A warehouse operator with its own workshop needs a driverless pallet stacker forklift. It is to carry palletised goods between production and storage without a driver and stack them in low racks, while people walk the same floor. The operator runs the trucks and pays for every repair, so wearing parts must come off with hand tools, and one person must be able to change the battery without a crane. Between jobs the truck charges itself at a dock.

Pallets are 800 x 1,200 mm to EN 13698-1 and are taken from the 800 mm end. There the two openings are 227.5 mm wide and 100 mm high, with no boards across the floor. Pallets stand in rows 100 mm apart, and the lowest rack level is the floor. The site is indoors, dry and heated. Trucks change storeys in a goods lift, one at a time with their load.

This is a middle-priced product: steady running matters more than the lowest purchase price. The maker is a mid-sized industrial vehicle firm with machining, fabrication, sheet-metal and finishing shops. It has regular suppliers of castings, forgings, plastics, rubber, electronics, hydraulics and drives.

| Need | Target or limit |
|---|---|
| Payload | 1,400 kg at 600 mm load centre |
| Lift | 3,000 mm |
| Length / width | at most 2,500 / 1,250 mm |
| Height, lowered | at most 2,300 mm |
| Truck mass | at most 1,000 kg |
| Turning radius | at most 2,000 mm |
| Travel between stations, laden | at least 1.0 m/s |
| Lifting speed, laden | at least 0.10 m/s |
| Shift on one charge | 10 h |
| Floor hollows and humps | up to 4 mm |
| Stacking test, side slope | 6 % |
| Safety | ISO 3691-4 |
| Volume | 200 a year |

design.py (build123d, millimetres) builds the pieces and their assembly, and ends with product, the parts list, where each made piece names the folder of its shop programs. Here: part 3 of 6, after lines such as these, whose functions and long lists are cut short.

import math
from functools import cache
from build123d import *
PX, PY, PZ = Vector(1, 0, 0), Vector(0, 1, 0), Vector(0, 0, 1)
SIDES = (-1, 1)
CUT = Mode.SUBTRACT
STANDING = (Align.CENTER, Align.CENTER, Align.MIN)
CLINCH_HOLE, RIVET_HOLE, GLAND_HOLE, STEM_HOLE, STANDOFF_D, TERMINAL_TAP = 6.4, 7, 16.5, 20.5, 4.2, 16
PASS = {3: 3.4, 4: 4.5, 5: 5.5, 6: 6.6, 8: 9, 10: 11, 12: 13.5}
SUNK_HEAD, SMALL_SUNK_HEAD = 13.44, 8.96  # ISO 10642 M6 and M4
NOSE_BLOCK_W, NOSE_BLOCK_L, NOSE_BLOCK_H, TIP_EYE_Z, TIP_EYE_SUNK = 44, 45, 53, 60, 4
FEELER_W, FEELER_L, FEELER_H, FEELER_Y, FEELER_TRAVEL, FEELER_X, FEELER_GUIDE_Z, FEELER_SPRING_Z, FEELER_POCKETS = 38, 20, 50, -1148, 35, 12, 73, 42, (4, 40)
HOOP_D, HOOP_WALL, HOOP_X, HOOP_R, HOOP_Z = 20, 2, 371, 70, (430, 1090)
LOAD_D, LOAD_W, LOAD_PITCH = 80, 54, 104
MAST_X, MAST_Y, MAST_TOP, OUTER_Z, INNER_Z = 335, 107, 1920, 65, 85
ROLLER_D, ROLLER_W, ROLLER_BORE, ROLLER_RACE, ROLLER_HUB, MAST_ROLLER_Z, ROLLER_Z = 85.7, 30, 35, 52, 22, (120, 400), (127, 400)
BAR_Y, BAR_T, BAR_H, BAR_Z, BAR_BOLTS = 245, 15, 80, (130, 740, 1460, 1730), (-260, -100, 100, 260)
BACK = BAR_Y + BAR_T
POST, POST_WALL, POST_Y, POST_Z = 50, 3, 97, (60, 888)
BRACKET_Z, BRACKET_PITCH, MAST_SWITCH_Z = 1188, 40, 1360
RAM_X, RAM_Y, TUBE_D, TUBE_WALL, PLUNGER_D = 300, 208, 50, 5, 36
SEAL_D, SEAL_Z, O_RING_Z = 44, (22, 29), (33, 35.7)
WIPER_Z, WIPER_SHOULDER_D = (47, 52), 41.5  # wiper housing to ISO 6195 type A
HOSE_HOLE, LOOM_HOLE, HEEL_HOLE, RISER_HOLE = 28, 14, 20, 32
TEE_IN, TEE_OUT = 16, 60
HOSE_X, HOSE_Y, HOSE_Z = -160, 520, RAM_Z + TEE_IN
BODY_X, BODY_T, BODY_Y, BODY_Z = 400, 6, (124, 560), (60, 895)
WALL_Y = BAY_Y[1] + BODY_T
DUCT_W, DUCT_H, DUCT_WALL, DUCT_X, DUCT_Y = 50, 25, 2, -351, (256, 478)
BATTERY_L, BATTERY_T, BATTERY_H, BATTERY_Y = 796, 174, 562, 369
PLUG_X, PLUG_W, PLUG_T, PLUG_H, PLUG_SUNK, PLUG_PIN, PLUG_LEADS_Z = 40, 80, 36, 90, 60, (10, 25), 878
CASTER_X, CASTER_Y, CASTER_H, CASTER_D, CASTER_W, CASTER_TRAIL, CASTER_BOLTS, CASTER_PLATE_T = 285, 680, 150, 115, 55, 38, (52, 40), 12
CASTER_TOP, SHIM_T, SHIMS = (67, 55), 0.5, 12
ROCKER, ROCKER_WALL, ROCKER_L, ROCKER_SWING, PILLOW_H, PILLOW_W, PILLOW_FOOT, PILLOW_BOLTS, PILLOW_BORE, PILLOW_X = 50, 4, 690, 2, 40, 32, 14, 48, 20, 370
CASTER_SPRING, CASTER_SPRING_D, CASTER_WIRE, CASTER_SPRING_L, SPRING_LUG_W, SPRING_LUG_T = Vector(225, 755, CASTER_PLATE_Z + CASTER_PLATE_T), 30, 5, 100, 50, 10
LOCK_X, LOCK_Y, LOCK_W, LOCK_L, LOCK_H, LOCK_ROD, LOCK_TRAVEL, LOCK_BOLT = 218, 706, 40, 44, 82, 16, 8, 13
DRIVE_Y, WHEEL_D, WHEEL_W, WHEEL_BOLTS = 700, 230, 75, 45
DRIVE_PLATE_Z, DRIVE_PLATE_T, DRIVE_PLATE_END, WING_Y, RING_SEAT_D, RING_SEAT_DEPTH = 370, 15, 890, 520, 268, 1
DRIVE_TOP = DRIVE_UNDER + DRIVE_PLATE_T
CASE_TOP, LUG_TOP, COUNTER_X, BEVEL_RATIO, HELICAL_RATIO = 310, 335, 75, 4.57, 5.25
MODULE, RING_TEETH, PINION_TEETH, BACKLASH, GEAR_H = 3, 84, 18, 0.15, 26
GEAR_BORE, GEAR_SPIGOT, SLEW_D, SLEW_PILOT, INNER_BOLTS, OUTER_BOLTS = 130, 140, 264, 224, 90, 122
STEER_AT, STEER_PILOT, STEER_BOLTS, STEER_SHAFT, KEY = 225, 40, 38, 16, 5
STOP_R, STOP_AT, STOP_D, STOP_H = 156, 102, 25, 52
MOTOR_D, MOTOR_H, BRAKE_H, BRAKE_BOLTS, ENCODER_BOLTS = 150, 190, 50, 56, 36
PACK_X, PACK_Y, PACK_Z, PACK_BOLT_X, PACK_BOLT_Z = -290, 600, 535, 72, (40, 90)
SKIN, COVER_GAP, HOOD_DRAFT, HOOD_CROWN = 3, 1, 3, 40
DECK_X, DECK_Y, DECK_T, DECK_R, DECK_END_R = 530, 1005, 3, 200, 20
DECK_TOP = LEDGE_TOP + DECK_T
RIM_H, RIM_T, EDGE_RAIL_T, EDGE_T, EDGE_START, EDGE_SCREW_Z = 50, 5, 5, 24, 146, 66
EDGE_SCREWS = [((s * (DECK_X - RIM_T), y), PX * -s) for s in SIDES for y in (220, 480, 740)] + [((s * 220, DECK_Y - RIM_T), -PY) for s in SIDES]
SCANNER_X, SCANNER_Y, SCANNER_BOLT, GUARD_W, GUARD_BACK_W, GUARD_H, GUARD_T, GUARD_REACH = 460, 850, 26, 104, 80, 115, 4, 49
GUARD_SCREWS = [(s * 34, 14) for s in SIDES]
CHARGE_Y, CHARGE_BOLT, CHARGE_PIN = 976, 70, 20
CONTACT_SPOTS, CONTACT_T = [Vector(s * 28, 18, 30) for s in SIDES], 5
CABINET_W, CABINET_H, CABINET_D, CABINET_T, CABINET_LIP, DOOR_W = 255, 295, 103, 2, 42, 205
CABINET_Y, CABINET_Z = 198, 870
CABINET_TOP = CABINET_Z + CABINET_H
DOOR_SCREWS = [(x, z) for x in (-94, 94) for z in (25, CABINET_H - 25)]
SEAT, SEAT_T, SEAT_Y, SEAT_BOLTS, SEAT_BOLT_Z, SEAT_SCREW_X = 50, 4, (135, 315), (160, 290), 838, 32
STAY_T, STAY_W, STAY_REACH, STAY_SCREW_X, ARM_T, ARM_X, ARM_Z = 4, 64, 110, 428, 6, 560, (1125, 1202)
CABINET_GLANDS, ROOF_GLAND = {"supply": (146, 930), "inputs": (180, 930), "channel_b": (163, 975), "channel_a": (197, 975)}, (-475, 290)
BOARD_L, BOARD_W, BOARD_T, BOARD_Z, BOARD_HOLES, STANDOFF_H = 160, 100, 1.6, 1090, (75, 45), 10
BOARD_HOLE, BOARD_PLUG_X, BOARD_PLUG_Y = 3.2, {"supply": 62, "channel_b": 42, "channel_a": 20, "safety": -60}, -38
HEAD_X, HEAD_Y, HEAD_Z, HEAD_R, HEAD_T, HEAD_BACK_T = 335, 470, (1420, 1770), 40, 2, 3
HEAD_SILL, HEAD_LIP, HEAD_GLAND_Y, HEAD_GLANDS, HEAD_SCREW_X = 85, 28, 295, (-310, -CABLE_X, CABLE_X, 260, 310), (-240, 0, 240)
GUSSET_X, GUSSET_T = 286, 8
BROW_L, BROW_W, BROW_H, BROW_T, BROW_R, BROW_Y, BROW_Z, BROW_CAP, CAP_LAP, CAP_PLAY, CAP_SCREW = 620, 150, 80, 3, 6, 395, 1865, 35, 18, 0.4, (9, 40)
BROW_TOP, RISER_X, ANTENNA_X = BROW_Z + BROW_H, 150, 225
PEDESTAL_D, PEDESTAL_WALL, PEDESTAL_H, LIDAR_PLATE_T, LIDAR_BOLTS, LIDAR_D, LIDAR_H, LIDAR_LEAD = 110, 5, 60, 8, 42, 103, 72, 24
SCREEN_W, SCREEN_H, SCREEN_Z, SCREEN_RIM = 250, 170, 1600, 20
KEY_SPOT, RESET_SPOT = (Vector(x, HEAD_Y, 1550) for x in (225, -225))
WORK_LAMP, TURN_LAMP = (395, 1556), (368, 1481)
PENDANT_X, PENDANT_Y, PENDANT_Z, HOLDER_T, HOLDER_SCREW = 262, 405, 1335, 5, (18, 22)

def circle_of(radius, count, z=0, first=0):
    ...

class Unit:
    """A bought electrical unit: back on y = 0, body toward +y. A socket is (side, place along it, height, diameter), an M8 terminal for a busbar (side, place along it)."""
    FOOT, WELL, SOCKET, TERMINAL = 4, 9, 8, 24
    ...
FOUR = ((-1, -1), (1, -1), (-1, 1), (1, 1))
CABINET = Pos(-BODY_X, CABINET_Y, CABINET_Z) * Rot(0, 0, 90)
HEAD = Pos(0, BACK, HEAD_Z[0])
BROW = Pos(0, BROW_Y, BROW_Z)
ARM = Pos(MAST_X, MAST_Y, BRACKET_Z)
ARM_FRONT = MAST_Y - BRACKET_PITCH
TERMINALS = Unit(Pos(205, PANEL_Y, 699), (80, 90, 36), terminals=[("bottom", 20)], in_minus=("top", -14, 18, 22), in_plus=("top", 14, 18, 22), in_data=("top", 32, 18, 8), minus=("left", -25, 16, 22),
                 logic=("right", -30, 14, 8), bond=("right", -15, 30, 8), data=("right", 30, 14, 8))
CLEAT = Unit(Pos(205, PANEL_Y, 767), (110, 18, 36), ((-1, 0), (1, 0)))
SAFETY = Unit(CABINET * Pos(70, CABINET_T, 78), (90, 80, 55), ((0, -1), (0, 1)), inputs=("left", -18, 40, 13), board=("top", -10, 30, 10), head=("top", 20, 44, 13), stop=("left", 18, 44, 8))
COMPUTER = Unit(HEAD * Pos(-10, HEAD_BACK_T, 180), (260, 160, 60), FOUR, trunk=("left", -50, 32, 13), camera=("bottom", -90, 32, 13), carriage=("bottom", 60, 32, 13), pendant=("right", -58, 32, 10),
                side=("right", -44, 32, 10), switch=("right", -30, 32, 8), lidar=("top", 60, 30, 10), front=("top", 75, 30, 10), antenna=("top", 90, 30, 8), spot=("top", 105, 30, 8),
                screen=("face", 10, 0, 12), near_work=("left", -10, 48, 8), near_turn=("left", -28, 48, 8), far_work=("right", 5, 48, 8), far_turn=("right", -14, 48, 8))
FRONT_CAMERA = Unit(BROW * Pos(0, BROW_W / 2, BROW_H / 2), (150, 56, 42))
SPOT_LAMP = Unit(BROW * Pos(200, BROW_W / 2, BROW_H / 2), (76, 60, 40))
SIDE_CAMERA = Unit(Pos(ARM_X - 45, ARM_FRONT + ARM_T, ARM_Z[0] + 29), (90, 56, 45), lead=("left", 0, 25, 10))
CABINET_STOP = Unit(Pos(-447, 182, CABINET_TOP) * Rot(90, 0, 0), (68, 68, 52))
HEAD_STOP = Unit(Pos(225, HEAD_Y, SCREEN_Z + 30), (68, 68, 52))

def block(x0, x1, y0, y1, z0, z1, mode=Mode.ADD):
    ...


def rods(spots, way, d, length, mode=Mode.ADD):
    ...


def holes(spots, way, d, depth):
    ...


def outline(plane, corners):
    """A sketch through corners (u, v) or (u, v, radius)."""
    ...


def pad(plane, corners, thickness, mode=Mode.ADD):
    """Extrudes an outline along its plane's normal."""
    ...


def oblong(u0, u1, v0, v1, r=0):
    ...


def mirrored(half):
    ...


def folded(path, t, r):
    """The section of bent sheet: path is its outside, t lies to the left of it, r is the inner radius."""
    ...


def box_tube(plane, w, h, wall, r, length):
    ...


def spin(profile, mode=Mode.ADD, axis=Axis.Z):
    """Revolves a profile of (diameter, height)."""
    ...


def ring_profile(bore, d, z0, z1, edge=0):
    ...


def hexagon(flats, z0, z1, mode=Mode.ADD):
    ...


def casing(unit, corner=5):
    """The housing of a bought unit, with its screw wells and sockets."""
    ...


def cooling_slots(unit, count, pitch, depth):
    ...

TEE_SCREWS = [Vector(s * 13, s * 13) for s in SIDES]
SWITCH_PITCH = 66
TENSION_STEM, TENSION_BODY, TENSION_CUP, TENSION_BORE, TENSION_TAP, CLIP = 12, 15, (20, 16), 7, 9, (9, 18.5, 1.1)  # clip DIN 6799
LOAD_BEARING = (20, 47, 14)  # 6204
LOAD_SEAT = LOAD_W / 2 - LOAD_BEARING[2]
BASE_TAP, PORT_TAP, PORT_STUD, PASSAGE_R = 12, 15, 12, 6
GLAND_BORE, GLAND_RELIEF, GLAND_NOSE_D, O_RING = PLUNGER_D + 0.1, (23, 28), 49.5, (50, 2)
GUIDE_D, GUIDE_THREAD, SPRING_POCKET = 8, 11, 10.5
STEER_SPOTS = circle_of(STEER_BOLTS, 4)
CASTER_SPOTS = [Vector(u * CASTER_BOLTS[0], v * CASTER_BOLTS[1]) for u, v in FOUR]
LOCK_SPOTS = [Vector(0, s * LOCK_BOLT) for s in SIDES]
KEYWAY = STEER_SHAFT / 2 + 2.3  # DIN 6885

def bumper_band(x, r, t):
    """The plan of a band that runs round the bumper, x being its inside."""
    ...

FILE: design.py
def make_scanner_guard():
    """Origin under the scanner, which looks to +y; the narrow back lies within its blind 90 degrees."""
    half, r = GUARD_W / 2, GUARD_REACH
    with BuildPart() as p:
        pad(Plane.YZ.offset(-half), folded([(r, GUARD_H), (-r, GUARD_H), (-r, 0), (r, 0)], GUARD_T, GUARD_T), GUARD_W)
        pad(Plane.XY, mirrored([(GUARD_BACK_W / 2, -r), (GUARD_BACK_W / 2, 10 - r), (half, 22 - r), (half, r, 40)]), GUARD_H, Mode.INTERSECT)
        holes([(s * SCANNER_BOLT, 0) for s in SIDES], PZ, PASS[5], GUARD_T)
        holes([(0, 0)], PZ, 16, GUARD_T)
        holes([(x, y, GUARD_H) for x, y in GUARD_SCREWS], -PZ, 6, GUARD_T)  # for the scanner's aiming tool; screws close them
    return p.part


# ------------------------------------------------------------------------------------------------ side cabinet

in_cabinet = lambda x, y, z: (CABINET.inverse() * Pos(x, y, z)).position
SEAT_SCREWS = [Vector(-BODY_X - SEAT_SCREW_X, y + 20 * s, CABINET_Z) for y, s in zip(SEAT_BOLTS, (1, -1))]
STAY_SCREWS = [Vector(-STAY_SCREW_X, MAST_Y + s * 15, CABINET_TOP) for s in SIDES]
BOARD_SPOTS = [Vector(u * BOARD_HOLES[0], 0, BOARD_Z - CABINET_Z + v * BOARD_HOLES[1]) for u, v in FOUR]


def make_cabinet():
    """Its back lies on y = 0, its floor on z = 0; the corner seams stay open, and let the heat out."""
    half, t, d, h = CABINET_W / 2, CABINET_T, CABINET_D, CABINET_H
    gap = 2 * t + 1
    with BuildPart() as p:
        pad(Plane.XY.offset(gap), folded([(CABINET_LIP - half, d), (-half, d), (-half, 0), (half, 0), (half, d), (half - CABINET_LIP, d)], t, t), h - 2 * gap)
        pad(Plane.YZ.offset(gap - half), folded([(d, h), (0, h), (0, 0), (d, 0)], t, t), CABINET_W - 2 * gap)
        for z in (0, h - t):
            block(-half, half, gap + t, d, z, z + t)
        for s in SIDES:
            block(s * (half - t), s * half, gap + t, d - gap, t + 0.5, h - t - 0.5)
        holes([(x, d, z) for x, z in DOOR_SCREWS], -PY, CLINCH_HOLE, t)
        holes([in_cabinet(*v) for v in SEAT_SCREWS], PZ, CLINCH_HOLE, t)
        holes([in_cabinet(*v) for v in STAY_SCREWS], -PZ, CLINCH_HOLE, t)
        holes([in_cabinet(*ROOF_GLAND, CABINET_TOP), in_cabinet(*CABINET_STOP.place.position)], -PZ, GLAND_HOLE, t)
        holes(CABINET_STOP.spots(CABINET), -PZ, CLINCH_HOLE, t)
        holes([in_cabinet(-BODY_X, y, z) for y, z in CABINET_GLANDS.values()], PY, GLAND_HOLE, t)
        holes(SAFETY.spots(CABINET), -PY, CLINCH_HOLE, t)
        holes(BOARD_SPOTS, PY, STANDOFF_D, t)
    return p.part


def make_cabinet_door():
    with BuildPart() as p:
        pad(Plane.XZ.offset(-CABINET_T), oblong(-DOOR_W / 2, DOOR_W / 2, 0, CABINET_H, 4), CABINET_T)
        holes([(x, 0, z) for x, z in DOOR_SCREWS], PY, PASS[5], CABINET_T)
    return p.part


def make_cabinet_seat():
    """Angle bar; origin on its corner."""
    with BuildPart() as p:
        block(0, SEAT, *(y - CABINET_Y for y in SEAT_Y), 0, SEAT)
        block(SEAT_T, SEAT, *(y - CABINET_Y for y in SEAT_Y), SEAT_T, SEAT, CUT)
        holes([(0, y - CABINET_Y, CABINET_Z - SEAT_BOLT_Z) for y in SEAT_BOLTS], PX, PASS[6], SEAT_T)
        holes([(SEAT_SCREW_X, v.Y - CABINET_Y, 0) for v in SEAT_SCREWS], PZ, PASS[6], SEAT_T)
    return p.part


def make_cabinet_stay():
    """Origin on the mast's web, level with the cabinet's roof."""
    rise = BRACKET_Z - CABINET_TOP
    with BuildPart() as p:
        pad(Plane.XZ.offset(-STAY_W / 2), folded([(-STAY_REACH, 0), (0, 0), (0, rise + 14)], STAY_T, STAY_T), STAY_W)
        holes([(0, s * BRACKET_PITCH / 2, rise) for s in SIDES], -PX, PASS[8], STAY_T)
        holes([(v.X + MAST_X, v.Y - MAST_Y, 0) for v in STAY_SCREWS], PZ, PASS[6], STAY_T)
    return p.part


def make_camera_arm():
    front, reach, (z0, z1) = ARM_FRONT - MAST_Y, ARM_X - MAST_X, (z - BRACKET_Z for z in ARM_Z)
    with BuildPart() as p:
        pad(Plane.XY.offset(z0), folded([(0, 35), (0, front), (reach, front)], ARM_T, ARM_T), z1 - z0)
        pad(Plane.XZ.offset(-front - ARM_T), [(50, z1), (110, z0 + 60), (reach, z0 + 60), (reach, z1)], ARM_T, CUT)
        holes([(0, s * BRACKET_PITCH / 2, 0) for s in SIDES], PX, PASS[8], ARM_T)
        holes(SIDE_CAMERA.spots(ARM), -PY, 5, ARM_T)
    return p.part


def make_output_board():
    with BuildPart() as p:
        pad(Plane.XY, oblong(-BOARD_L / 2, BOARD_L / 2, -BOARD_W / 2, BOARD_W / 2), BOARD_T)
        holes([(u * BOARD_HOLES[0], v * BOARD_HOLES[1]) for u, v in FOUR], PZ, BOARD_HOLE, BOARD_T)
    return p.part


# ------------------------------------------------------------------------------------------------ head

HEAD_D, HEAD_H = HEAD_Y - BACK, HEAD_Z[1] - HEAD_Z[0]
HEAD_SCREWS = [(Vector(x, HEAD_LIP - 12, HEAD_H), PZ) for x in HEAD_SCREW_X] + [(Vector(x * 0.7, HEAD_SILL - 10, 0), -PZ) for x in HEAD_SCREW_X]
HEAD_BOLTS = [(s * BAR_BOLTS[-1], z) for s in SIDES for z in BAR_Z[2:]]
SCREEN_SPOTS = [Vector(u * (SCREEN_W + SCREEN_RIM) / 2, 0, v * (SCREEN_H + SCREEN_RIM) / 2) for u, v in FOUR]
HOLDER_SPOTS = [Vector(PENDANT_X + s * HOLDER_SCREW[0], PENDANT_Y - HOLDER_SCREW[1], HEAD_Z[0]) for s in SIDES]


def make_head_back():
    t, half, lip = HEAD_BACK_T, HEAD_X - 2, GUSSET_X - 15
    with BuildPart() as p:
        pad(Plane.YZ.offset(-half), folded([(0, HEAD_H - HEAD_T - 3 * t), (0, HEAD_T), (HEAD_SILL, HEAD_T)], t, t), 2 * half)
        pad(Plane.YZ.offset(-lip), folded([(HEAD_LIP, HEAD_H - HEAD_T), (0, HEAD_H - HEAD_T), (0, HEAD_H - 30)], t, t), 2 * lip)
        holes([(x, 0, z - HEAD_Z[0]) for x, z in HEAD_BOLTS], PY, 14, t)
        holes([(x, HEAD_GLAND_Y - BACK, HEAD_T) for x in HEAD_GLANDS], PZ, GLAND_HOLE, t)
        holes(COMPUTER.spots(HEAD), -PY, CLINCH_HOLE, t)
        for spot, way in HEAD_SCREWS:
            holes([spot], -way, CLINCH_HOLE, HEAD_T + t)
    return p.part


def make_brow_gusset():
    """Origin on the head's back plate, under the brow."""
    y0 = BACK + HEAD_BACK_T
    corners = [(y0, 1620), (290, 1620, 8), (385, 1780, 30), (440, BROW_Z), (335, BROW_Z), (y0, 1750)]
    with BuildPart() as p:
        pad(Plane.YZ.offset(-GUSSET_T / 2), [(y - y0, z - BROW_Z, *r) for y, z, *r in corners], GUSSET_T)
    return p.part


LIDAR_SPOTS = circle_of(LIDAR_BOLTS, 3, first=60)
CAP_SPOTS = [Vector(s * (BROW_L / 2 - CAP_SCREW[0]), v * CAP_SCREW[1], BROW_H) for s in SIDES for v in SIDES]


def make_brow():
    with BuildPart() as p:
        box_tube(Plane.YZ.offset(-BROW_L / 2).shift_origin((-BROW_L / 2, 0, BROW_H / 2)), BROW_W, BROW_H, BROW_T, BROW_R, BROW_L)
        for spots, d in (([v + PZ * BROW_H for v in LIDAR_SPOTS], PASS[6]), ([(LIDAR_LEAD, 0, BROW_H)], RISER_HOLE), ([(ANTENNA_X, 0, BROW_H)], 10.5), (CAP_SPOTS, RIVET_HOLE)):
            holes(spots, -PZ, d, BROW_T)
        holes(LIDAR_SPOTS, PZ, 14, BROW_T)  # for the key
        holes([(RISER_X, 0, 0)], PZ, RISER_HOLE, BROW_T)
        for unit in (FRONT_CAMERA, SPOT_LAMP):
            holes(unit.spots(BROW), -PY, RIVET_HOLE, BROW_T)
            holes([unit.place.position - BROW.position], -PY, 14, BROW_T)
    return p.part


@cache
def cap_body(inset):
    """The brow cap's outside, or with an inset its core; 1 degree of draft."""
    grow = 2 * (CAP_PLAY + SKIN - inset)
    with BuildPart() as p:
        with BuildSketch(Plane.YZ.offset(-CAP_LAP)):
            Rectangle(BROW_W + grow, BROW_H + grow)
        extrude(amount=CAP_LAP + BROW_CAP - inset, taper=1)
        fillet(p.edges().group_by(Axis.X)[-1].filter_by(Axis.Z), 30 - inset)
        fillet([e for e in p.edges() if abs(e.center().Z) > BROW_H / 3 and e.center().X > 0.1 - CAP_LAP], BROW_R + SKIN - inset)
    return p.part


def make_brow_cap():
    """Slips over the brow's end; origin in that end, x outward."""
    outside, inside = cap_body(0), cap_body(SKIN)
    with BuildPart() as p:
        add(outside)
        add(inside, mode=CUT)
        holes([(-CAP_SCREW[0], v * CAP_SCREW[1], 0) for v in SIDES], PZ, PASS[5], BROW_H)
    return p.part


def make_lidar_pedestal():
    with BuildPart() as p:
        spin(ring_profile(PEDESTAL_D - 2 * PEDESTAL_WALL, PEDESTAL_D, 0, PEDESTAL_H))
    return p.part


LIDAR_SPIGOT = [(PEDESTAL_D - 2 * PEDESTAL_WALL - 2.4, -4), (PEDESTAL_D - 2 * PEDESTAL_WALL - 0.4, -3), (PEDESTAL_D - 2 * PEDESTAL_WALL - 0.4, 0), (PEDESTAL_D, 0)]


def make_lidar_plate():
    with BuildPart() as p:
        spin([(PASS[6], -4), *LIDAR_SPIGOT, (PEDESTAL_D, LIDAR_PLATE_T - 1), (PEDESTAL_D - 2, LIDAR_PLATE_T), (PASS[6], LIDAR_PLATE_T)])
        holes([v - PZ * 4 for v in LIDAR_SPOTS], PZ, 6, LIDAR_PLATE_T + 4)
        holes([(LIDAR_LEAD, 0, -4)], PZ, 14, LIDAR_PLATE_T + 4)  # the lidar's socket clocks it
    return p.part


def make_head_shell():
    t = HEAD_T
    with BuildPart() as p:
        pad(Plane.YZ.offset(-HEAD_X), folded([(HEAD_SILL - 22, 0), (HEAD_D, 0), (HEAD_D, HEAD_H), (0, HEAD_H)], t, HEAD_R - t), 2 * HEAD_X)
        for x, w, reach in ((-GUSSET_X, GUSSET_T + 4, 130), (GUSSET_X, GUSSET_T + 4, 130), (RISER_X, 30, 150)):
            pad(Plane.XY.offset(HEAD_H - t), [(x - w / 2, 0), (x + w / 2, 0), (x + w / 2, reach, 5), (x - w / 2, reach, 5)], t, CUT)
        z = SCREEN_Z - HEAD_Z[0]
        pad(Plane.XZ.offset(-HEAD_D), oblong(-SCREEN_W / 2 - 1, SCREEN_W / 2 + 1, z - SCREEN_H / 2 - 1, z + SCREEN_H / 2 + 1, 3), t, CUT)
        holes([v + Vector(0, HEAD_D, z) for v in SCREEN_SPOTS] + HEAD_STOP.spots(HEAD), -PY, CLINCH_HOLE, t)
        holes([HEAD_STOP.place.position - HEAD.position], -PY, GLAND_HOLE, t)
        holes([KEY_SPOT - HEAD.position, RESET_SPOT - HEAD.position], -PY, STEM_HOLE, t)
        holes([v - HEAD.position for v in HOLDER_SPOTS], PZ, CLINCH_HOLE, t)
        for spot, way in HEAD_SCREWS:
            holes([spot], -way, PASS[6], t)
    return p.part


def make_head_end():
    with BuildPart() as p:
        pad(Plane.YZ.offset(-HEAD_T / 2), [(0, 0), (HEAD_D, 0, HEAD_R), (HEAD_D, HEAD_H, HEAD_R), (0, HEAD_H)], HEAD_T)
        holes([(-HEAD_T / 2, y - BACK, z - HEAD_Z[0]) for y, z in (WORK_LAMP, TURN_LAMP)], PX, STEM_HOLE, HEAD_T)
    return p.part


def make_pendant_holder():
    """Origin under the head, on the face that the pendant's magnet holds to."""
    t, drop = HOLDER_T, 165
    with BuildPart() as p:
        pad(Plane.YZ.offset(-32), folded([(t, -drop), (t, 0), (-34, 0)], t, t), 64)
        pad(Plane.XZ.offset(-t), mirrored([(32, 0), (32, -30), (14, -drop, 10)]), 40, Mode.INTERSECT)
        holes([(s * HOLDER_SCREW[0], -HOLDER_SCREW[1], 0) for s in SIDES], -PZ, PASS[5], t)
    return p.part


# ------------------------------------------------------------------------------------------------ standard parts

SOCKET_KEY = {3: 2.5, 4: 3, 5: 4, 6: 5, 8: 6, 10: 8, 12: 10}
WIDE_WASHER, BOLT_WASHER = (6.4, 18, 1.6), (13, 20, 2)


def shank(d, length, top=0):
    spin([(0, top), (d, top), (d, 0.6 - length), (d - 1.2, -length), (0, -length)])


@cache
def make_cap_screw(d, length):
    """ISO 4762"""
    head = {3: 5.5, 4: 7, 5: 8.5, 6: 10, 8: 13, 10: 16, 12: 18}[d]
    with BuildPart() as p:
        shank(d, length)
        spin([(0, 0), (head, 0), (head, 0.9 * d), (head - 0.2 * d, d), (0, d)])
        hexagon(SOCKET_KEY[d], 0.45 * d, d, CUT)
    return p.part


@cache
def make_button_screw(d, length):
    """ISO 7380"""
    head, high, key = {5: (9.5, 2.75, 3), 6: (10.5, 3.3, 4), 8: (14, 4.4, 5)}[d]
    with BuildPart() as p:
        shank(d, length)
        spin([(0, 0), (head, 0), (head, 0.15 * high), (0.8 * head, 0.65 * high), (0.5 * head, high), (0, high)])
        hexagon(key, 0.4 * high, high, CUT)
    return p.part


def make_countersunk_screw(length, d=6):
    """ISO 10642"""
    head, key = {4: (SMALL_SUNK_HEAD, 2.5), 6: (SUNK_HEAD, 4)}[d]
    with BuildPart() as p:
        shank(d, length)
        spin([(0, 0), (head, 0), (d, (d - head) / 2), (0, (d - head) / 2)])
        hexagon(key, -0.65 * key, 0, CUT)
    return p.part


GUIDE_L = NOSE_BLOCK_L + FEELER_TRAVEL


def make_shoulder_screw():
    """ISO 7379"""
    with BuildPart() as p:
        shank(6, GUIDE_L + GUIDE_THREAD)
        spin([(0, -GUIDE_L), (GUIDE_D - 0.03, -GUIDE_L), (GUIDE_D - 0.03, 0), (13, 0), (13, 5), (12, 5.5), (0, 5.5)])
        hexagon(4, 2.2, 5.5, CUT)
    return p.part


def make_thumb_screw():
    """DIN 653 M5 x 10"""
    with BuildPart() as p:
        shank(5, 10)
        spin(ring_profile(0, 20, 0, 4, 0.4))  # its knurl isn't drawn
    return p.part


def make_circlip():
    """DIN 6799"""
    groove, d, t = CLIP
    with BuildPart() as p:
        spin(ring_profile(groove, d, 0, t))
        block(0, d, -0.42 * groove, 0.42 * groove, 0, t, CUT)
    return p.part


def make_set_screw(d, length):
    """ISO 4026"""
    with BuildPart() as p:
        shank(d, length)
        hexagon(d / 2, -0.39 * length, 0, CUT)
    return p.part


@cache
def make_nut(d, flats, high):
    with BuildPart() as p:
        hexagon(flats, 0, high)
        holes([(0, 0)], PZ, d, high)
    return p.part


def make_lock_nut(d, flats, body, high):
    """ISO 7040"""
    with BuildPart() as p:
        hexagon(flats, 0, body)
        spin([(0, body), (0.94 * flats, body), (0.8 * flats, high), (0, high)])
        holes([(0, 0)], PZ, d, high)
    return p.part


def make_rivet_nut():
    with BuildPart() as p:
        spin([(5.4, 0), (RIVET_HOLE, 0), (RIVET_HOLE, -11), (5, -11), (5, -5), (5.4, -5)])  # before it is set: its bulge isn't drawn
    return p.part


@cache
def make_ring(bore, d, high):
    """Washers, standoffs and bearing rings."""
    with BuildPart() as p:
        spin(ring_profile(bore, d, 0, high))
    return p.part


def make_race(bearing, outer):
    bore, d, width = bearing
    split_d = round(bore + 0.32 * (d - bore), 2)
    return make_ring(split_d, d, width) if outer else make_ring(bore, split_d, width)


def make_clinch_nut():
    with BuildPart() as p:
        spin([(5, -0.9), (CLINCH_HOLE, -0.9), (CLINCH_HOLE, 0), (8.7, 0), (8.7, 2), (5, 2)])
    return p.part


def make_pin(d, length):
    with BuildPart() as p:
        spin(ring_profile(0, d, 0, length, d / 10))
    return p.part

def make_cable_gland():
    with BuildPart() as p:
        spin([(10.2, -8), (16, -8), (16, 3.5), (15.2, 3.5), (15.2, 5.5), (21.2, 5.5), (21.2, 19), (15.2, 25), (10.2, 25)])
        hexagon(19, 0, 3.5)
        holes([(0, 0)], PZ, 10.2, 3.5)
    return p.part


def make_small_gland():
    with BuildPart() as p:
        spin([(6.5, -8), (12, -8), (12, 5.5), (16.7, 5.5), (16.7, 16), (12, 22), (6.5, 22)])
        hexagon(15, 0, 3.5)
        holes([(0, 0)], PZ, 6.5, 3.5)
    return p.part


@cache
def make_grommet(hole, wall, bore=None):
    """Its flange lies on z = 0, the wall below it."""
    bore = bore or hole - 6
    with BuildPart() as p:
        spin([(bore, 2), (hole + 6, 2, 1), (hole + 6, 0), (hole, 0), (hole, -wall), (hole + 2, -wall), (hole - 2, -wall - 2), (bore, -wall - 2)])
    return p.part


def make_hoop_plug():
    bore = HOOP_D - 2 * HOOP_WALL
    with BuildPart() as p:
        spin([(0, -3), (HOOP_D, -3, 2), (HOOP_D, 0), (bore, 0), (bore, 2), (bore + 0.8, 3), (bore + 0.8, 9), (bore - 1, 12), (12, 12), (12, 0), (0, 0)])
    return p.part


def make_o_ring():
    with BuildPart() as p:
        Torus((O_RING[0] + O_RING[1]) / 2, O_RING[1] / 2)
    return p.part


def make_rod_seal():
    with BuildPart() as p:
        spin([(PLUNGER_D - 0.6, 0), (PLUNGER_D + 2, 0), (PLUNGER_D + 4, 3), (SEAL_D - 2, 0), (SEAL_D + 0.6, 0), (SEAL_D - 0.2, 6), (PLUNGER_D + 0.2, 6)])
    return p.part


def make_wiper():
    foot = WIPER_Z[1] - WIPER_Z[0]
    with BuildPart() as p:
        spin([(PLUNGER_D + 1.5, 0), (SEAL_D + 0.4, 0), (SEAL_D + 0.4, foot), (WIPER_SHOULDER_D - 0.3, foot), (WIPER_SHOULDER_D - 0.3, foot + 1.5), (PLUNGER_D + 0.6, foot + 3), (PLUNGER_D - 0.5, foot + 3), (PLUNGER_D + 1.5, foot - 1)])
    return p.part


def make_post_plug():
    inside = POST / 2 - POST_WALL
    with BuildPart() as p:
        pad(Plane.XY, oblong(-POST / 2, POST / 2, -POST / 2, POST / 2, 2 * POST_WALL), 4)
        box_tube(Plane.XY.offset(-14), 2 * inside, 2 * inside, 2, POST_WALL, 14)
    return p.part


def make_blanking_cap(hole, wall, d):
    """Its bead snaps in behind the wall."""
    neck, bead, bore, behind = hole - 0.2, hole + 0.7, hole - 2.5, -wall - 0.1
    with BuildPart() as p:
        spin([(0, 0), (bore, 0), (bore, -9), (hole - 1, -9), (bead, behind - 1), (neck, behind), (neck, 0), (d, 0), (d, 3, 2), (0, 3)])
    return p.part


def make_duct_bush():
    """Its flange lies on z = 0, the duct's end."""
    w, h = DUCT_W - 2 * DUCT_WALL, DUCT_H - 2 * DUCT_WALL
    with BuildPart() as p:
        box_tube(Plane.XY, DUCT_W, DUCT_H, DUCT_WALL + 1.5, 2 * DUCT_WALL, 3)
        box_tube(Plane.XY.offset(-10), w, h, 1.5, DUCT_WALL, 10)
    return p.part


CLEVIS_H, CLEVIS_FLOOR = 28, 12


def make_chain_anchor(above, below):
    """Origin on the plate that it pulls on; the chain's end is pinned in the clevis."""
    top = above + CLEVIS_H
    with BuildPart() as p:
        shank(12, below, top=above)
        pad(Plane.YZ.offset(-10), [(-8, above), (8, above), (8, top, 7), (-8, top, 7)], 20)
        block(-6.5, 6.5, -8, 8, above + CLEVIS_FLOOR, top, CUT)
    return p.part


def make_wire_eye():
    with BuildPart() as p:
        shank(6, 12)
        hexagon(10, 0, 4)
        rods([(0, 0, 4)], PZ, 5, 3)
    return p.part


def make_mast_roller():
    with BuildPart() as p:
        spin(ring_profile(ROLLER_RACE, ROLLER_D, 0, ROLLER_W, 0.5))
    return p.part


def make_load_roller():
    half, seat = LOAD_W / 2, LOAD_BEARING[1] - 0.015
    with BuildPart() as p:
        spin([(seat, half), (seat, LOAD_SEAT), (41, LOAD_SEAT), (41, -LOAD_SEAT), (seat, -LOAD_SEAT), (seat, -half), (LOAD_D, -half, 3), (LOAD_D, half, 3)])
    return p.part


# ------------------------------------------------------------------------------------------------ casters and drive unit
# The gears inside bought units are drawn as blanks, and all rolling bearings as plain rings

def make_pillow_block():
    """Origin on its axis."""
    # the ball that lets its bush align itself isn't drawn
    foot, end = PILLOW_FOOT - PILLOW_H, PILLOW_BOLTS + 14
    with BuildPart() as p:
        pad(Plane.YZ.offset(-PILLOW_W / 2), [(-PILLOW_H, -end), (foot, -end, 4), (foot, -26, 6), (26, -26, 25), (26, 26, 25), (foot, 26, 6), (foot, end, 4), (-PILLOW_H, end)], PILLOW_W)
        holes([(-PILLOW_W / 2, 0, 0)], PX, PILLOW_BORE, PILLOW_W)
        holes([(0, -PILLOW_H, s * PILLOW_BOLTS) for s in SIDES], PY, PASS[10], PILLOW_FOOT)
    return p.part


LOCK_REACH, LOCK_PISTON, LOCK_PISTON_Z, LOCK_TAP = CASTER_SPRING_L, (25, 10), -62, 14
LOCK_LEAD = Vector(LOCK_W / 2 + 26, 0, -10)


def make_lock_body():
    """Cylinder, oil reservoir and seat valve in one block, with the valve's coil on +x. Origin under the spring lug."""
    d, high = LOCK_PISTON
    with BuildPart() as p:
        pad(Plane.XY.offset(-LOCK_H), oblong(-LOCK_W / 2, LOCK_W / 2, -LOCK_L / 2, LOCK_L / 2, 4), LOCK_H)
        rods([(LOCK_W / 2, 0, -34)], PX, 32, 42)
        rods([LOCK_LEAD], -PZ, 10, 12)
        holes([(0, 0, LOCK_PISTON_Z - LOCK_TRAVEL)], PZ, d + 0.1, high + 2 * LOCK_TRAVEL)
        holes([(0, 0, -LOCK_H)], PZ, LOCK_ROD + 0.1, LOCK_H + LOCK_PISTON_Z)
        holes(LOCK_SPOTS, -PZ, 8, LOCK_TAP)
    return p.part


def make_lock_plunger():
    """A spring inside keeps its flat, round-edged tip on the caster plate; with the valve shut, trapped oil stops it from being pushed in."""
    d, high = LOCK_PISTON
    with BuildPart() as p:
        spin([(0, -LOCK_REACH), (LOCK_ROD, -LOCK_REACH, 3), (LOCK_ROD, LOCK_PISTON_Z), (d, LOCK_PISTON_Z), (d, LOCK_PISTON_Z + high), (0, LOCK_PISTON_Z + high)])
    return p.part


def make_caster_top():
    with BuildPart() as p:
        pad(Plane.XY.offset(-6), oblong(-CASTER_TOP[0], CASTER_TOP[0], -CASTER_TOP[1], CASTER_TOP[1], 12), 6)
        holes(CASTER_SPOTS, -PZ, PASS[10], 6)
        spin([(0, -6), (76, -6), (76, -17.9), (30, -17.9), (30, -26.1), (40, -26.1), (40, -30), (0, -30)])
    return p.part


CASTER_AXLE = Vector(0, -CASTER_TRAIL, CASTER_D / 2 - CASTER_H)


def make_caster_fork():
    half = CASTER_W / 2 + 1
    with BuildPart() as p:
        pad(Plane.XY.offset(-26), oblong(-half - 6, half + 6, -45, 38, 6), 8)
        holes([(0, 0, -26)], PZ, 30.1, 8)
        for x in (-half - 6, half):
            pad(Plane.YZ.offset(x), [(32, -26), (-39, -26), (CASTER_AXLE.Y - 20, CASTER_AXLE.Z - 18, 16), (CASTER_AXLE.Y + 14, CASTER_AXLE.Z - 18, 16)], 6)
        rods([CASTER_AXLE - PX * (half + 8)], PX, 20, 2 * half + 16)
    return p.part


def make_caster_wheel():
    half = CASTER_W / 2
    with BuildPart() as p:
        spin([(20.1, -half - 0.8), (40, -half - 0.8), (44, -12), (84, -12), (88, -half), (CASTER_D, -half, 6), (CASTER_D, half, 6), (88, half), (84, 12), (44, 12), (40, half + 0.8), (20.1, half + 0.8)])
    return p.part


WHEEL_Z = WHEEL_D / 2
WHEEL_SPOTS = circle_of(WHEEL_BOLTS, 5)


def make_drive_tyre():
    with BuildPart() as p:
        spin([(190, -WHEEL_W / 2), (WHEEL_D, -WHEEL_W / 2, 8), (WHEEL_D, WHEEL_W / 2, 8), (190, WHEEL_W / 2)])
    return p.part


def make_drive_rim():
    half = WHEEL_W / 2
    with BuildPart() as p:
        spin([(50, -5), (164, -5, 6), (172, -half), (190, -half), (190, half), (172, half), (164, 10, 6), (50, 10)])
        holes([v - PZ * 5 for v in WHEEL_SPOTS], PZ, PASS[10], 15)
    return p.part


def make_wheel_shaft():
    """Hub flange, shaft and crown wheel; z runs along the wheel's axis."""
    with BuildPart() as p:
        spin([(0, 0), (48.4, 0), (49.95, 0.8), (49.95, 10), (115, 10), (115, 28), (40, 28), (40, 61), (48, 61), (48, 96), (88, 96), (92, 86.5), (126, 90), (126, 104), (48, 104), (48, 108), (40, 108), (40, 126), (0, 126)])
        holes([v + PZ * 10 for v in WHEEL_SPOTS], PZ, 10, 18)
    return p.part


WHEEL_BEARING_X, COUNTER_BEARING_Z = (42, 108), (195, 237)
PINION_BEARINGS, PINION_BEARING_Z, SPLINE_Z = ((17, 40, 12), (30, 55, 13)), (244, 288), (320, 345)  # 6203 under the teeth, 6006 over them


def make_gear_case():
    """Origin on the floor, on the steering axis."""
    axis = lambda x: [(x, 0, WHEEL_Z)]
    with BuildPart() as p:
        rods(axis(31), PX, 90, 11)
        rods(axis(42), PX, 160, 94)
        pad(Plane.XY.offset(WHEEL_Z), oblong(42, 112, -38, 38, 14), 130)
        rods([(0, 0, 245)], PZ, 205, CASE_TOP - 245)
        rods([(0, 0, 238)], PZ, 56, 7)
        rods([(COUNTER_X, 0, 245)], PZ, 156, CASE_TOP - 245)
        rods([(0, 0, CASE_TOP)], PZ, GEAR_BORE - 0.05, 6)
        pad(Plane.YZ.offset(-14), [(90, 275), (STOP_R + 16, 295), (STOP_R + 16, LUG_TOP), (STOP_R - 16, LUG_TOP), (STOP_R - 16, CASE_TOP - 2), (90, CASE_TOP - 2)], 28)  # stop lug and home flag
        for x, d, length in ((31, 62, 11), (WHEEL_BEARING_X[0], 68, 85), (61, 140, 47)):
            holes(axis(x), PX, d, length)
        for x, z, d, high in ((COUNTER_X, 156, 36, 100), (COUNTER_X, COUNTER_BEARING_Z[0], 52, 57), (COUNTER_X, 256, 134, 30),
                              *[(0, z, d, CASE_TOP + 6 - z) for z, (_, d, _) in zip(PINION_BEARING_Z, PINION_BEARINGS)], (0, PINION_BEARING_Z[0] - 1, 34, 1)):
            holes([(x, 0, z)], PZ, d, high)
        holes(circle_of(INNER_BOLTS, 8, CASE_TOP, 22.5), -PZ, 8, 22)
    return p.part


def make_hub_seal():
    with BuildPart() as p:
        spin([(62.3, 0), (62.3, 7), (57, 7), (57, 2), (44, 2), (43, 7), (38.4, 5.5), (41, 0)])
    return p.part


def make_countershaft():
    """Bevel pinion, shaft and helical wheel."""
    with BuildPart() as p:
        spin([(0, 161), (22, 161), (27, 178), (27, 182), (25, 182), (25, 210), (30, 210), (30, 237), (25, 237), (25, 259), (126, 259), (126, 283), (0, 283)])
    return p.part


def spline(z0, z1, play=0, mode=Mode.ADD):
    """ISO 14, 6 x 16 x 20"""
    rods([(0, 0, z0)], PZ, 16 + play, z1 - z0, mode)
    with Locations((0, 0, z0)), PolarLocations(0, 3):
        Box(19.6 + play, 4 + play, z1 - z0, align=STANDING, mode=mode)


def make_input_pinion():
    """Runs in a bearing on each side of its teeth; the motor's shaft slides into its sleeve, and carries torque only."""
    (journal, _, wide), (sleeve, *_), (low, high) = *PINION_BEARINGS, PINION_BEARING_Z
    with BuildPart() as p:
        spin([(0, low), (journal, low), (journal, low + wide), (22, low + wide), (22, 259), (23.6, 259), (23.6, high - 3), (35, high - 3), (35, high), (sleeve, high), (sleeve, SPLINE_Z[1]), (0, SPLINE_Z[1])])
        spline(SPLINE_Z[0] - 2, SPLINE_Z[1], 0.06, CUT)
    return p.part


def make_slewing_ring(outer):
    """Origin on its seat in the drive plate."""
    with BuildPart() as p:
        if outer:
            spin([(210.1, -30), (SLEW_D, -30), (SLEW_D, 0), (SLEW_PILOT - 0.05, 0), (SLEW_PILOT - 0.05, 3), (SLEW_PILOT - 2, 4), (210.1, 4), (210.1, -10), (220.1, -15), (210.1, -20)])
            holes(circle_of(OUTER_BOLTS, 8, first=22.5), -PZ, 8, 24)
        else:
            spin([(GEAR_SPIGOT, CASE_TOP + GEAR_H - DRIVE_PLATE_Z), (210, CASE_TOP + GEAR_H - DRIVE_PLATE_Z), (210, -20), (220, -15), (210, -10), (210, 0), (GEAR_SPIGOT, 0)])
            holes(circle_of(INNER_BOLTS, 8, first=22.5), -PZ, PASS[8], 40)
    return p.part


PHASE_STUDS = [Vector(93, y, 175) for y in (-15, 0, 15)]
MOTOR_BEARING_Z = (-4, MOTOR_H - 16)


def make_traction_housing():
    """Origin under its flange."""
    with BuildPart() as p:
        spin([(21, -6), (GEAR_SPIGOT - 2, -6), (GEAR_SPIGOT - 0.05, -5), (GEAR_SPIGOT - 0.05, 0), (205, 0), (205, 10), (MOTOR_D, 10), (MOTOR_D, MOTOR_H), (21, MOTOR_H), (21, MOTOR_H - 2), (47, MOTOR_H - 2),
              (47, MOTOR_H - 16), (136, MOTOR_H - 16), (136, 10), (47, 10), (47, -4), (21, -4)])
        pad(Plane.XY.offset(110), oblong(70, 108, -24, 24, 5), 57)
        rods([v - PZ * 8 for v in PHASE_STUDS], PZ, 12, 8)
        holes(circle_of(INNER_BOLTS, 8, first=22.5), PZ, PASS[8], 10)
        holes(circle_of(BRAKE_BOLTS, 3, MOTOR_H), -PZ, 6, 13)
    return p.part


def make_traction_stator():
    with BuildPart() as p:
        spin([(76.6, 45), (84, 45), (84, 22, 8), (126, 22, 8), (126, 45), (136, 45), (136, 135), (126, 135), (126, 158, 8), (84, 158, 8), (84, 135), (76.6, 135)])
    return p.part


def make_traction_rotor():
    low, neck, top = SPLINE_Z[0] - DRIVE_PLATE_Z, SPLINE_Z[1] + 3 - DRIVE_PLATE_Z, MOTOR_H + BRAKE_H + 25
    with BuildPart() as p:
        spin([(0, neck), (20, neck), (20, 10), (26, 10), (26, 45), (76, 45), (76, 135), (26, 135), (26, MOTOR_H - 16), (20, MOTOR_H - 16), (20, MOTOR_H + 25), (12, MOTOR_H + 25), (12, top), (0, top)])
        spline(low, neck)
    return p.part


BRAKE_LEAD, ENCODER_LEADS = Vector(36, -36, BRAKE_H + 6), [Vector(s * 12, 0, 41) for s in SIDES]
RELEASE_SPOTS, RELEASE_L = circle_of(42, 2, BRAKE_H, 30), 30


def make_brake_body():
    """Turned down, its two release screws draw the armature off the disc, so that a dead truck can be pushed."""
    with BuildPart() as p:
        spin([(22, 0), (127, 0), (127, BRAKE_H), (22, BRAKE_H), (22, 16), (97, 16), (97, 6), (22, 6)])
        holes(circle_of(BRAKE_BOLTS, 3), PZ, PASS[6], BRAKE_H)
        holes([(0, s * ENCODER_BOLTS, BRAKE_H) for s in SIDES], -PZ, 5, 10)
        holes(RELEASE_SPOTS, -PZ, 8, RELEASE_L + 3)
        rods([BRAKE_LEAD - PZ * 6], PZ, 9, 6)
    return p.part


def make_motor_encoder():
    with BuildPart() as p:
        pad(Plane.XY, oblong(-12, 12, -ENCODER_BOLTS - 8, ENCODER_BOLTS + 8, 8), 4)
        Cylinder(29, 35, align=STANDING)
        rods([v - PZ * 6 for v in ENCODER_LEADS], PZ, 10, 6)
        holes([(0, 0)], PZ, 12.1, 28)
        holes([(0, s * ENCODER_BOLTS) for s in SIDES], PZ, PASS[5], 4)
    return p.part


STEER_NOSE, STEER_H, SERVO_ROOM, SERVO_RATIO = CASE_TOP + GEAR_H - DRIVE_TOP, 190, (92, 154), 50


def make_steering_motor():
    """Origin under its flange."""
    with BuildPart() as p:
        spin([(22.1, STEER_NOSE + 8), (36, STEER_NOSE + 8), (36, -16), (STEER_PILOT - 0.03, -14), (STEER_PILOT - 0.03, 0), (90, 0), (90, 8), (62, 8), (62, 85), (56, 85), (56, 89), (60, 89), (60, 165), (54, 165),
              (54, STEER_H - 8), (12, STEER_H - 8), (12, STEER_H), (0, STEER_H), (0, 178), (34, 178), (34, 166), (14, 166), (14, 162), (28, 162), (28, SERVO_ROOM[1]), (54, SERVO_ROOM[1]), (54, SERVO_ROOM[0]),
              (28, SERVO_ROOM[0]), (28, 84), (14, 84), (14, 60), (50, 60), (50, 14), (22.1, 14)])
        holes(STEER_SPOTS, PZ, PASS[6], 8)
    return p.part


def make_steering_stator():
    z0, z1 = SERVO_ROOM
    with BuildPart() as p:
        spin([(30.6, z0 + 8), (34, z0 + 8), (34, z0), (54, z0), (54, z1), (34, z1), (34, z1 - 8), (30.6, z1 - 8)])
    return p.part


def make_steering_rotor():
    """Sun pinion, magnet rotor and encoder disc."""
    z0, z1 = SERVO_ROOM
    with BuildPart() as p:
        spin([(0, 44), (12, 44), (12, z0), (16, z0), (16, z0 + 8), (30, z0 + 8), (30, z1 - 8), (16, z1 - 8), (16, z1), (12, z1), (12, 168), (30, 168), (30, 171), (0, 171)])
    return p.part


def make_steering_shaft():
    """The planet carrier with its keyed output."""
    low = STEER_NOSE - GEAR_H + 0.5
    with BuildPart() as p:
        spin([(0, low), (STEER_SHAFT - 1, low), (STEER_SHAFT - 0.02, low + 0.5), (STEER_SHAFT - 0.02, STEER_NOSE), (22, STEER_NOSE), (22, 14.1), (49.8, 14.1), (49.8, 59.9), (12.4, 59.9), (12.4, 42), (0, 42)])
        block(5, KEYWAY - 0.3, 0.01 - KEY / 2, KEY / 2 - 0.01, low + 2, STEER_NOSE - 2)
        holes([(0, 0, low)], PZ, 6, 16)
    return p.part


# ------------------------------------------------------------------------------------------------ hydraulics and battery

PACK_OUT = Vector(85, HOSE_Y - PACK_Y, 0)
PACK_PLUS, PACK_MINUS, PACK_CONTROL, PACK_VALVE_OUT, VALVE_IN = Vector(103, 0, 150), Vector(103, 28, 185), Vector(103, -26, 193), Vector(75, 48, 170), Vector(30, 105, 26)
PACK_TIES, PUMP_SCREWS = [Vector(u * 48, v * 48) for u, v in FOUR], [Vector(s * 24, s * 20) for s in SIDES]


def make_pack_block():
    """Valve block with its bracket and lowering valve; origin on the pump's axis."""
    back = WALL_Y - PACK_Y
    with BuildPart() as p:
        block(-60, 60, back, 60, -25, 25)
        pad(Plane.XZ.offset(-back - 10), oblong(-85, 85, -25, 105, 8), 10)
        holes([(s * PACK_BOLT_X, back, z) for s in SIDES for z in PACK_BOLT_Z], PY, PASS[6], 10)
        rods([PACK_OUT - PX * 25], PX, 22, 25)
        rods([(VALVE_IN.X, 60, 0)], PY, 20, 20)
        rods([(VALVE_IN.X, 80, 0)], PY, 38, 48)
        rods([VALVE_IN - PZ * 12], PZ, 16, 12)
        rods([(-30, 60, 0)], PY, 22, 32)
        holes([v - PZ * 25 for v in PACK_TIES], PZ, PASS[6], 50)
        holes([v - PZ * 25 for v in PUMP_SCREWS], PZ, 8, 18)
    return p.part


def make_pack_motor():
    with BuildPart() as p:
        spin([(0, 25), (100, 25), (100, 45), (114, 45), (114, 225, 10), (0, 225)])
        pad(Plane.XY.offset(25), oblong(-58, 58, -58, 58, 10), 8)
        holes([v + PZ * 25 for v in PACK_TIES], PZ, PASS[6], 8)
        pad(Plane.XY.offset(130), oblong(45, 95, -40, 40, 6), 80)
        for spot, d in ((PACK_PLUS, 16), (PACK_MINUS, 16), (PACK_CONTROL, 10)):
            rods([spot - PX * 8], PX, d, 8)
        rods([PACK_VALVE_OUT - PY * 8], PY, 8, 8)
    return p.part


def make_pack_pump():
    with BuildPart() as p:
        pad(Plane.XY.offset(-100), oblong(-36, 36, -32, 32, 14), 75)
        rods([(0, 0, -260)], PZ, 16, 160)
        rods([(0, 0, -295)], PZ, 40, 35)
        holes([v - PZ * 100 for v in PUMP_SCREWS], PZ, PASS[8], 75)
    return p.part


def make_pack_tank():
    with BuildPart() as p:
        pad(Plane.XY.offset(-340), oblong(-75, 75, -75, 75, 25), 315)
        fillet(p.edges().group_by(Axis.Z)[0], 12)
        pad(Plane.XY.offset(-333), oblong(-71, 71, -71, 71, 21), 295, CUT)
        holes([(0, 0, -38)], PZ, 100, 13)
        holes([v - PZ * 25 for v in PACK_TIES], -PZ, 6, 13)
        rods([(-30, 70, -62)], PY, 36, 28)
    return p.part


TEE_REACH = 32


def make_hose_tee():
    """Its outlets stand above the rams' ports, so that each hose lies in a slack S."""
    high = TEE_OUT + 12
    with BuildPart() as p:
        block(-20, 20, -20, 20, 0, high)
        rods([(-TEE_REACH, 0, TEE_OUT)], PX, 18, 2 * TEE_REACH)
        rods([(0, 0, TEE_IN)], PY, 18, TEE_REACH)
        holes([(-TEE_REACH, 0, TEE_OUT)], PX, 8, 2 * TEE_REACH)
        holes([(0, 0, TEE_IN)], PY, 8, TEE_REACH)
        holes([(0, 0, TEE_IN - 5)], PZ, 10, TEE_OUT - TEE_IN + 10)
        holes(TEE_SCREWS, PZ, PASS[6], high)
        holes([v + PZ * 14 for v in TEE_SCREWS], PZ, 11, high)
    return p.part


VALVE_L = 30


def make_burst_valve():
    with BuildPart() as p:
        shank(14, PORT_STUD)
        hexagon(19, 0, 16)
        rods([(0, 0, 16)], PZ, 16, VALVE_L - 16)
        holes([(0, 0, -PORT_STUD)], PZ, 6, VALVE_L + PORT_STUD)
    return p.part


BATTERY_LEADS = {"in_minus": (14, 15), "in_plus": (-14, 15), "in_data": (-32, 5)}  # place across the plug, diameter
PLUG_SEAT, PLUG_PINS = Vector(PLUG_X, 0, BATTERY_H - PLUG_SUNK), [Vector(0, s * 14) for s in SIDES]


def make_battery():
    """Its socket lies flush in its top, so that nothing stands out as it slides through the side window."""
    with BuildPart() as p:
        pad(Plane.XY, oblong(-BATTERY_L / 2, BATTERY_L / 2, -BATTERY_T / 2, BATTERY_T / 2, 6), BATTERY_H)
        for s in SIDES:
            holes([(s * BATTERY_L / 2, 0, BATTERY_H - 32)], PX * -s, 30, 20)  # lifting eye
        pad(Plane.YZ.offset(BATTERY_L / 2 - 40), oblong(-55, 55, 150, 220, 12), 40, CUT)
        rods([(BATTERY_L / 2 - 9, -55, 185)], PY, 14, 110)  # pull handle
        pad(Plane(PLUG_SEAT), oblong(-PLUG_T / 2 - 0.5, PLUG_T / 2 + 0.5, -PLUG_W / 2 - 0.5, PLUG_W / 2 + 0.5, 5), PLUG_SUNK, CUT)
        rods([PLUG_SEAT + v for v in PLUG_PINS], PZ, *PLUG_PIN)
    return p.part


def make_battery_plug():
    """Hangs on the truck's leads, and is pulled up out of the battery's socket by the ribs on its flanks."""
    with BuildPart() as p:
        pad(Plane.XY, oblong(-PLUG_T / 2, PLUG_T / 2, -PLUG_W / 2, PLUG_W / 2, 5), PLUG_H)
        pad(Plane.XY.offset(PLUG_H - 8), oblong(-PLUG_T / 2 - 6, PLUG_T / 2 + 6, 8 - PLUG_W / 2, PLUG_W / 2 - 8, 5), 8)
        holes(PLUG_PINS, PZ, PLUG_PIN[0], PLUG_PIN[1] + 2)
        for y, d in BATTERY_LEADS.values():
            rods([(0, y, PLUG_H)], PZ, 1.4 * d, Unit.SOCKET)
    return p.part


# ------------------------------------------------------------------------------------------------ electrical units and sensors

def make_unit(unit, slots=0):
    with BuildPart() as p:
        casing(unit)
        if slots:
            cooling_slots(unit, slots, 10, 6)
    return p.part


def make_cleat():
    """Its two halves, drawn as one, grip the battery's leads."""
    with BuildPart() as p:
        casing(CLEAT, 3)
        for name, (_, d) in BATTERY_LEADS.items():
            _, x, y, _ = TERMINALS.sockets[name]
            holes([(x, y, -CLEAT.h / 2)], PZ, d, CLEAT.h)
    return p.part


def make_computer():
    with BuildPart() as p:
        casing(COMPUTER)
        with Locations(*[(s * 70, COMPUTER.depth, 0) for s in SIDES]), GridLocations(10, 0, 8, 1):
            Box(5, 12, COMPUTER.h - 44, mode=CUT)
    return p.part


def make_camera(unit, lenses, way):
    with BuildPart() as p:
        casing(unit)
        for spot in lenses:
            rods([spot], way, 26, 5)
            holes([Vector(spot) + way * 3], way, 20, 2)
    return p.part


def make_spot_lamp():
    with BuildPart() as p:
        casing(SPOT_LAMP)
        rods([(0, SPOT_LAMP.depth - 10, 4)], PY.rotate(Axis.X, -35), 38, 26)
    return p.part


def make_stop_knob():
    with BuildPart() as p:
        spin([(0, 0), (30, 0), (30, 10), (22, 10), (22, 26), (60, 30), (60, 46, 11), (0, 50)])
    return p.part


def make_barrel_sensor(length):
    """M12 x 1; its face is on z = 0."""
    with BuildPart() as p:
        spin([(0, 0), (11, 0), (12, 0.5), (12, length - 6), (9, length - 6), (9, length), (0, length)])
    return p.part


def make_mast_switch():
    with BuildPart() as p:
        pad(Plane.XY, oblong(-18, 18, -42, 42, 5), 4)
        pad(Plane.XY, oblong(-18, 18, -25, 25, 5), 26)
        rods([(18, 0, 15)], PX, 8, 6)
        holes([(0, s * SWITCH_PITCH / 2) for s in SIDES], PZ, PASS[5], 4)
    return p.part


def make_scanner():
    with BuildPart() as p:
        pad(Plane.XY, [(-40, -40, 5), (40, -40, 5), (40, 40, 30), (-40, 40, 30)], 52)
        spin([(0, 52), (62, 52), (74, 86), (78, 86), (78, 96, 3), (0, 96)])
        rods([(0, 0, 0)], -PZ, 12, 8)
        holes([(s * SCANNER_BOLT, 0) for s in SIDES], PZ, 5, 12)
    return p.part


def make_edge_rail():
    """An open strip, bent to the bumper's plan; it springs over the rim, and its screws draw it on."""
    with BuildPart() as p:
        pad(Plane.XY.offset(44), bumper_band(DECK_X, DECK_R, EDGE_RAIL_T), DECK_TOP + 2 - 44)
        for (x, y), way in EDGE_SCREWS:
            holes([Vector(x, y, EDGE_SCREW_Z) - way * RIM_T], -way, 5, EDGE_RAIL_T)
    return p.part


def make_safety_edge():
    x = DECK_X + EDGE_RAIL_T
    with BuildPart() as p:
        with BuildLine():
            FilletPolyline((-x, EDGE_START), (-x, DECK_Y + EDGE_RAIL_T), (x, DECK_Y + EDGE_RAIL_T), (x, EDGE_START), radius=DECK_R + EDGE_RAIL_T)
        sweep(outline(Plane.XZ.offset(-EDGE_START), [(-x, 34), (-x, 91), (-x - EDGE_T, 88, 14), (-x - EDGE_T, 37, 14)]))
    return p.part


def make_charge_block():
    with BuildPart() as p:
        pad(Plane.XY, oblong(-CHARGE_BOLT - 12, CHARGE_BOLT + 12, -18, 18, 6), 6)
        block(-56, 56, -18, 18, 0, 56)
        holes([(s * CHARGE_BOLT, 0) for s in SIDES], PZ, PASS[6], 6)
        rods([(s * CHARGE_PIN, 0) for s in SIDES], -PZ, 13, 6)
        holes(CONTACT_SPOTS, -PY, 6, 14)
    return p.part


def make_charge_contact():
    with BuildPart() as p:
        pad(Plane.XY, oblong(-22, 22, -20, 20, 4), CONTACT_T)
        spin([(0, 0), (PASS[6], 0), (PASS[6], CONTACT_T - (SUNK_HEAD - PASS[6]) / 2), (SUNK_HEAD, CONTACT_T), (0, CONTACT_T)], CUT)
    return p.part


def make_lidar():
    with BuildPart() as p:
        spin([(0, 0), (LIDAR_D, 0), (LIDAR_D, 14), (LIDAR_D - 3, 14), (LIDAR_D - 3, LIDAR_H - 20), (0, LIDAR_H - 20)])
        holes([(0, 0)], PZ, 6, 11)
        rods([(LIDAR_LEAD, 0)], -PZ, 13.8, 14)
    return p.part


def make_lidar_cap():
    with BuildPart() as p:
        spin([(0, 0), (LIDAR_D, 0), (LIDAR_D, 20, 4), (0, 20)])
    return p.part


def make_antenna():
    with BuildPart() as p:
        spin([(0, -10), (10, -10), (10, 0), (20, 0), (20, 6), (12, 8), (12, 38), (76, 40), (80, 62, 8), (0, 66)])
    return p.part
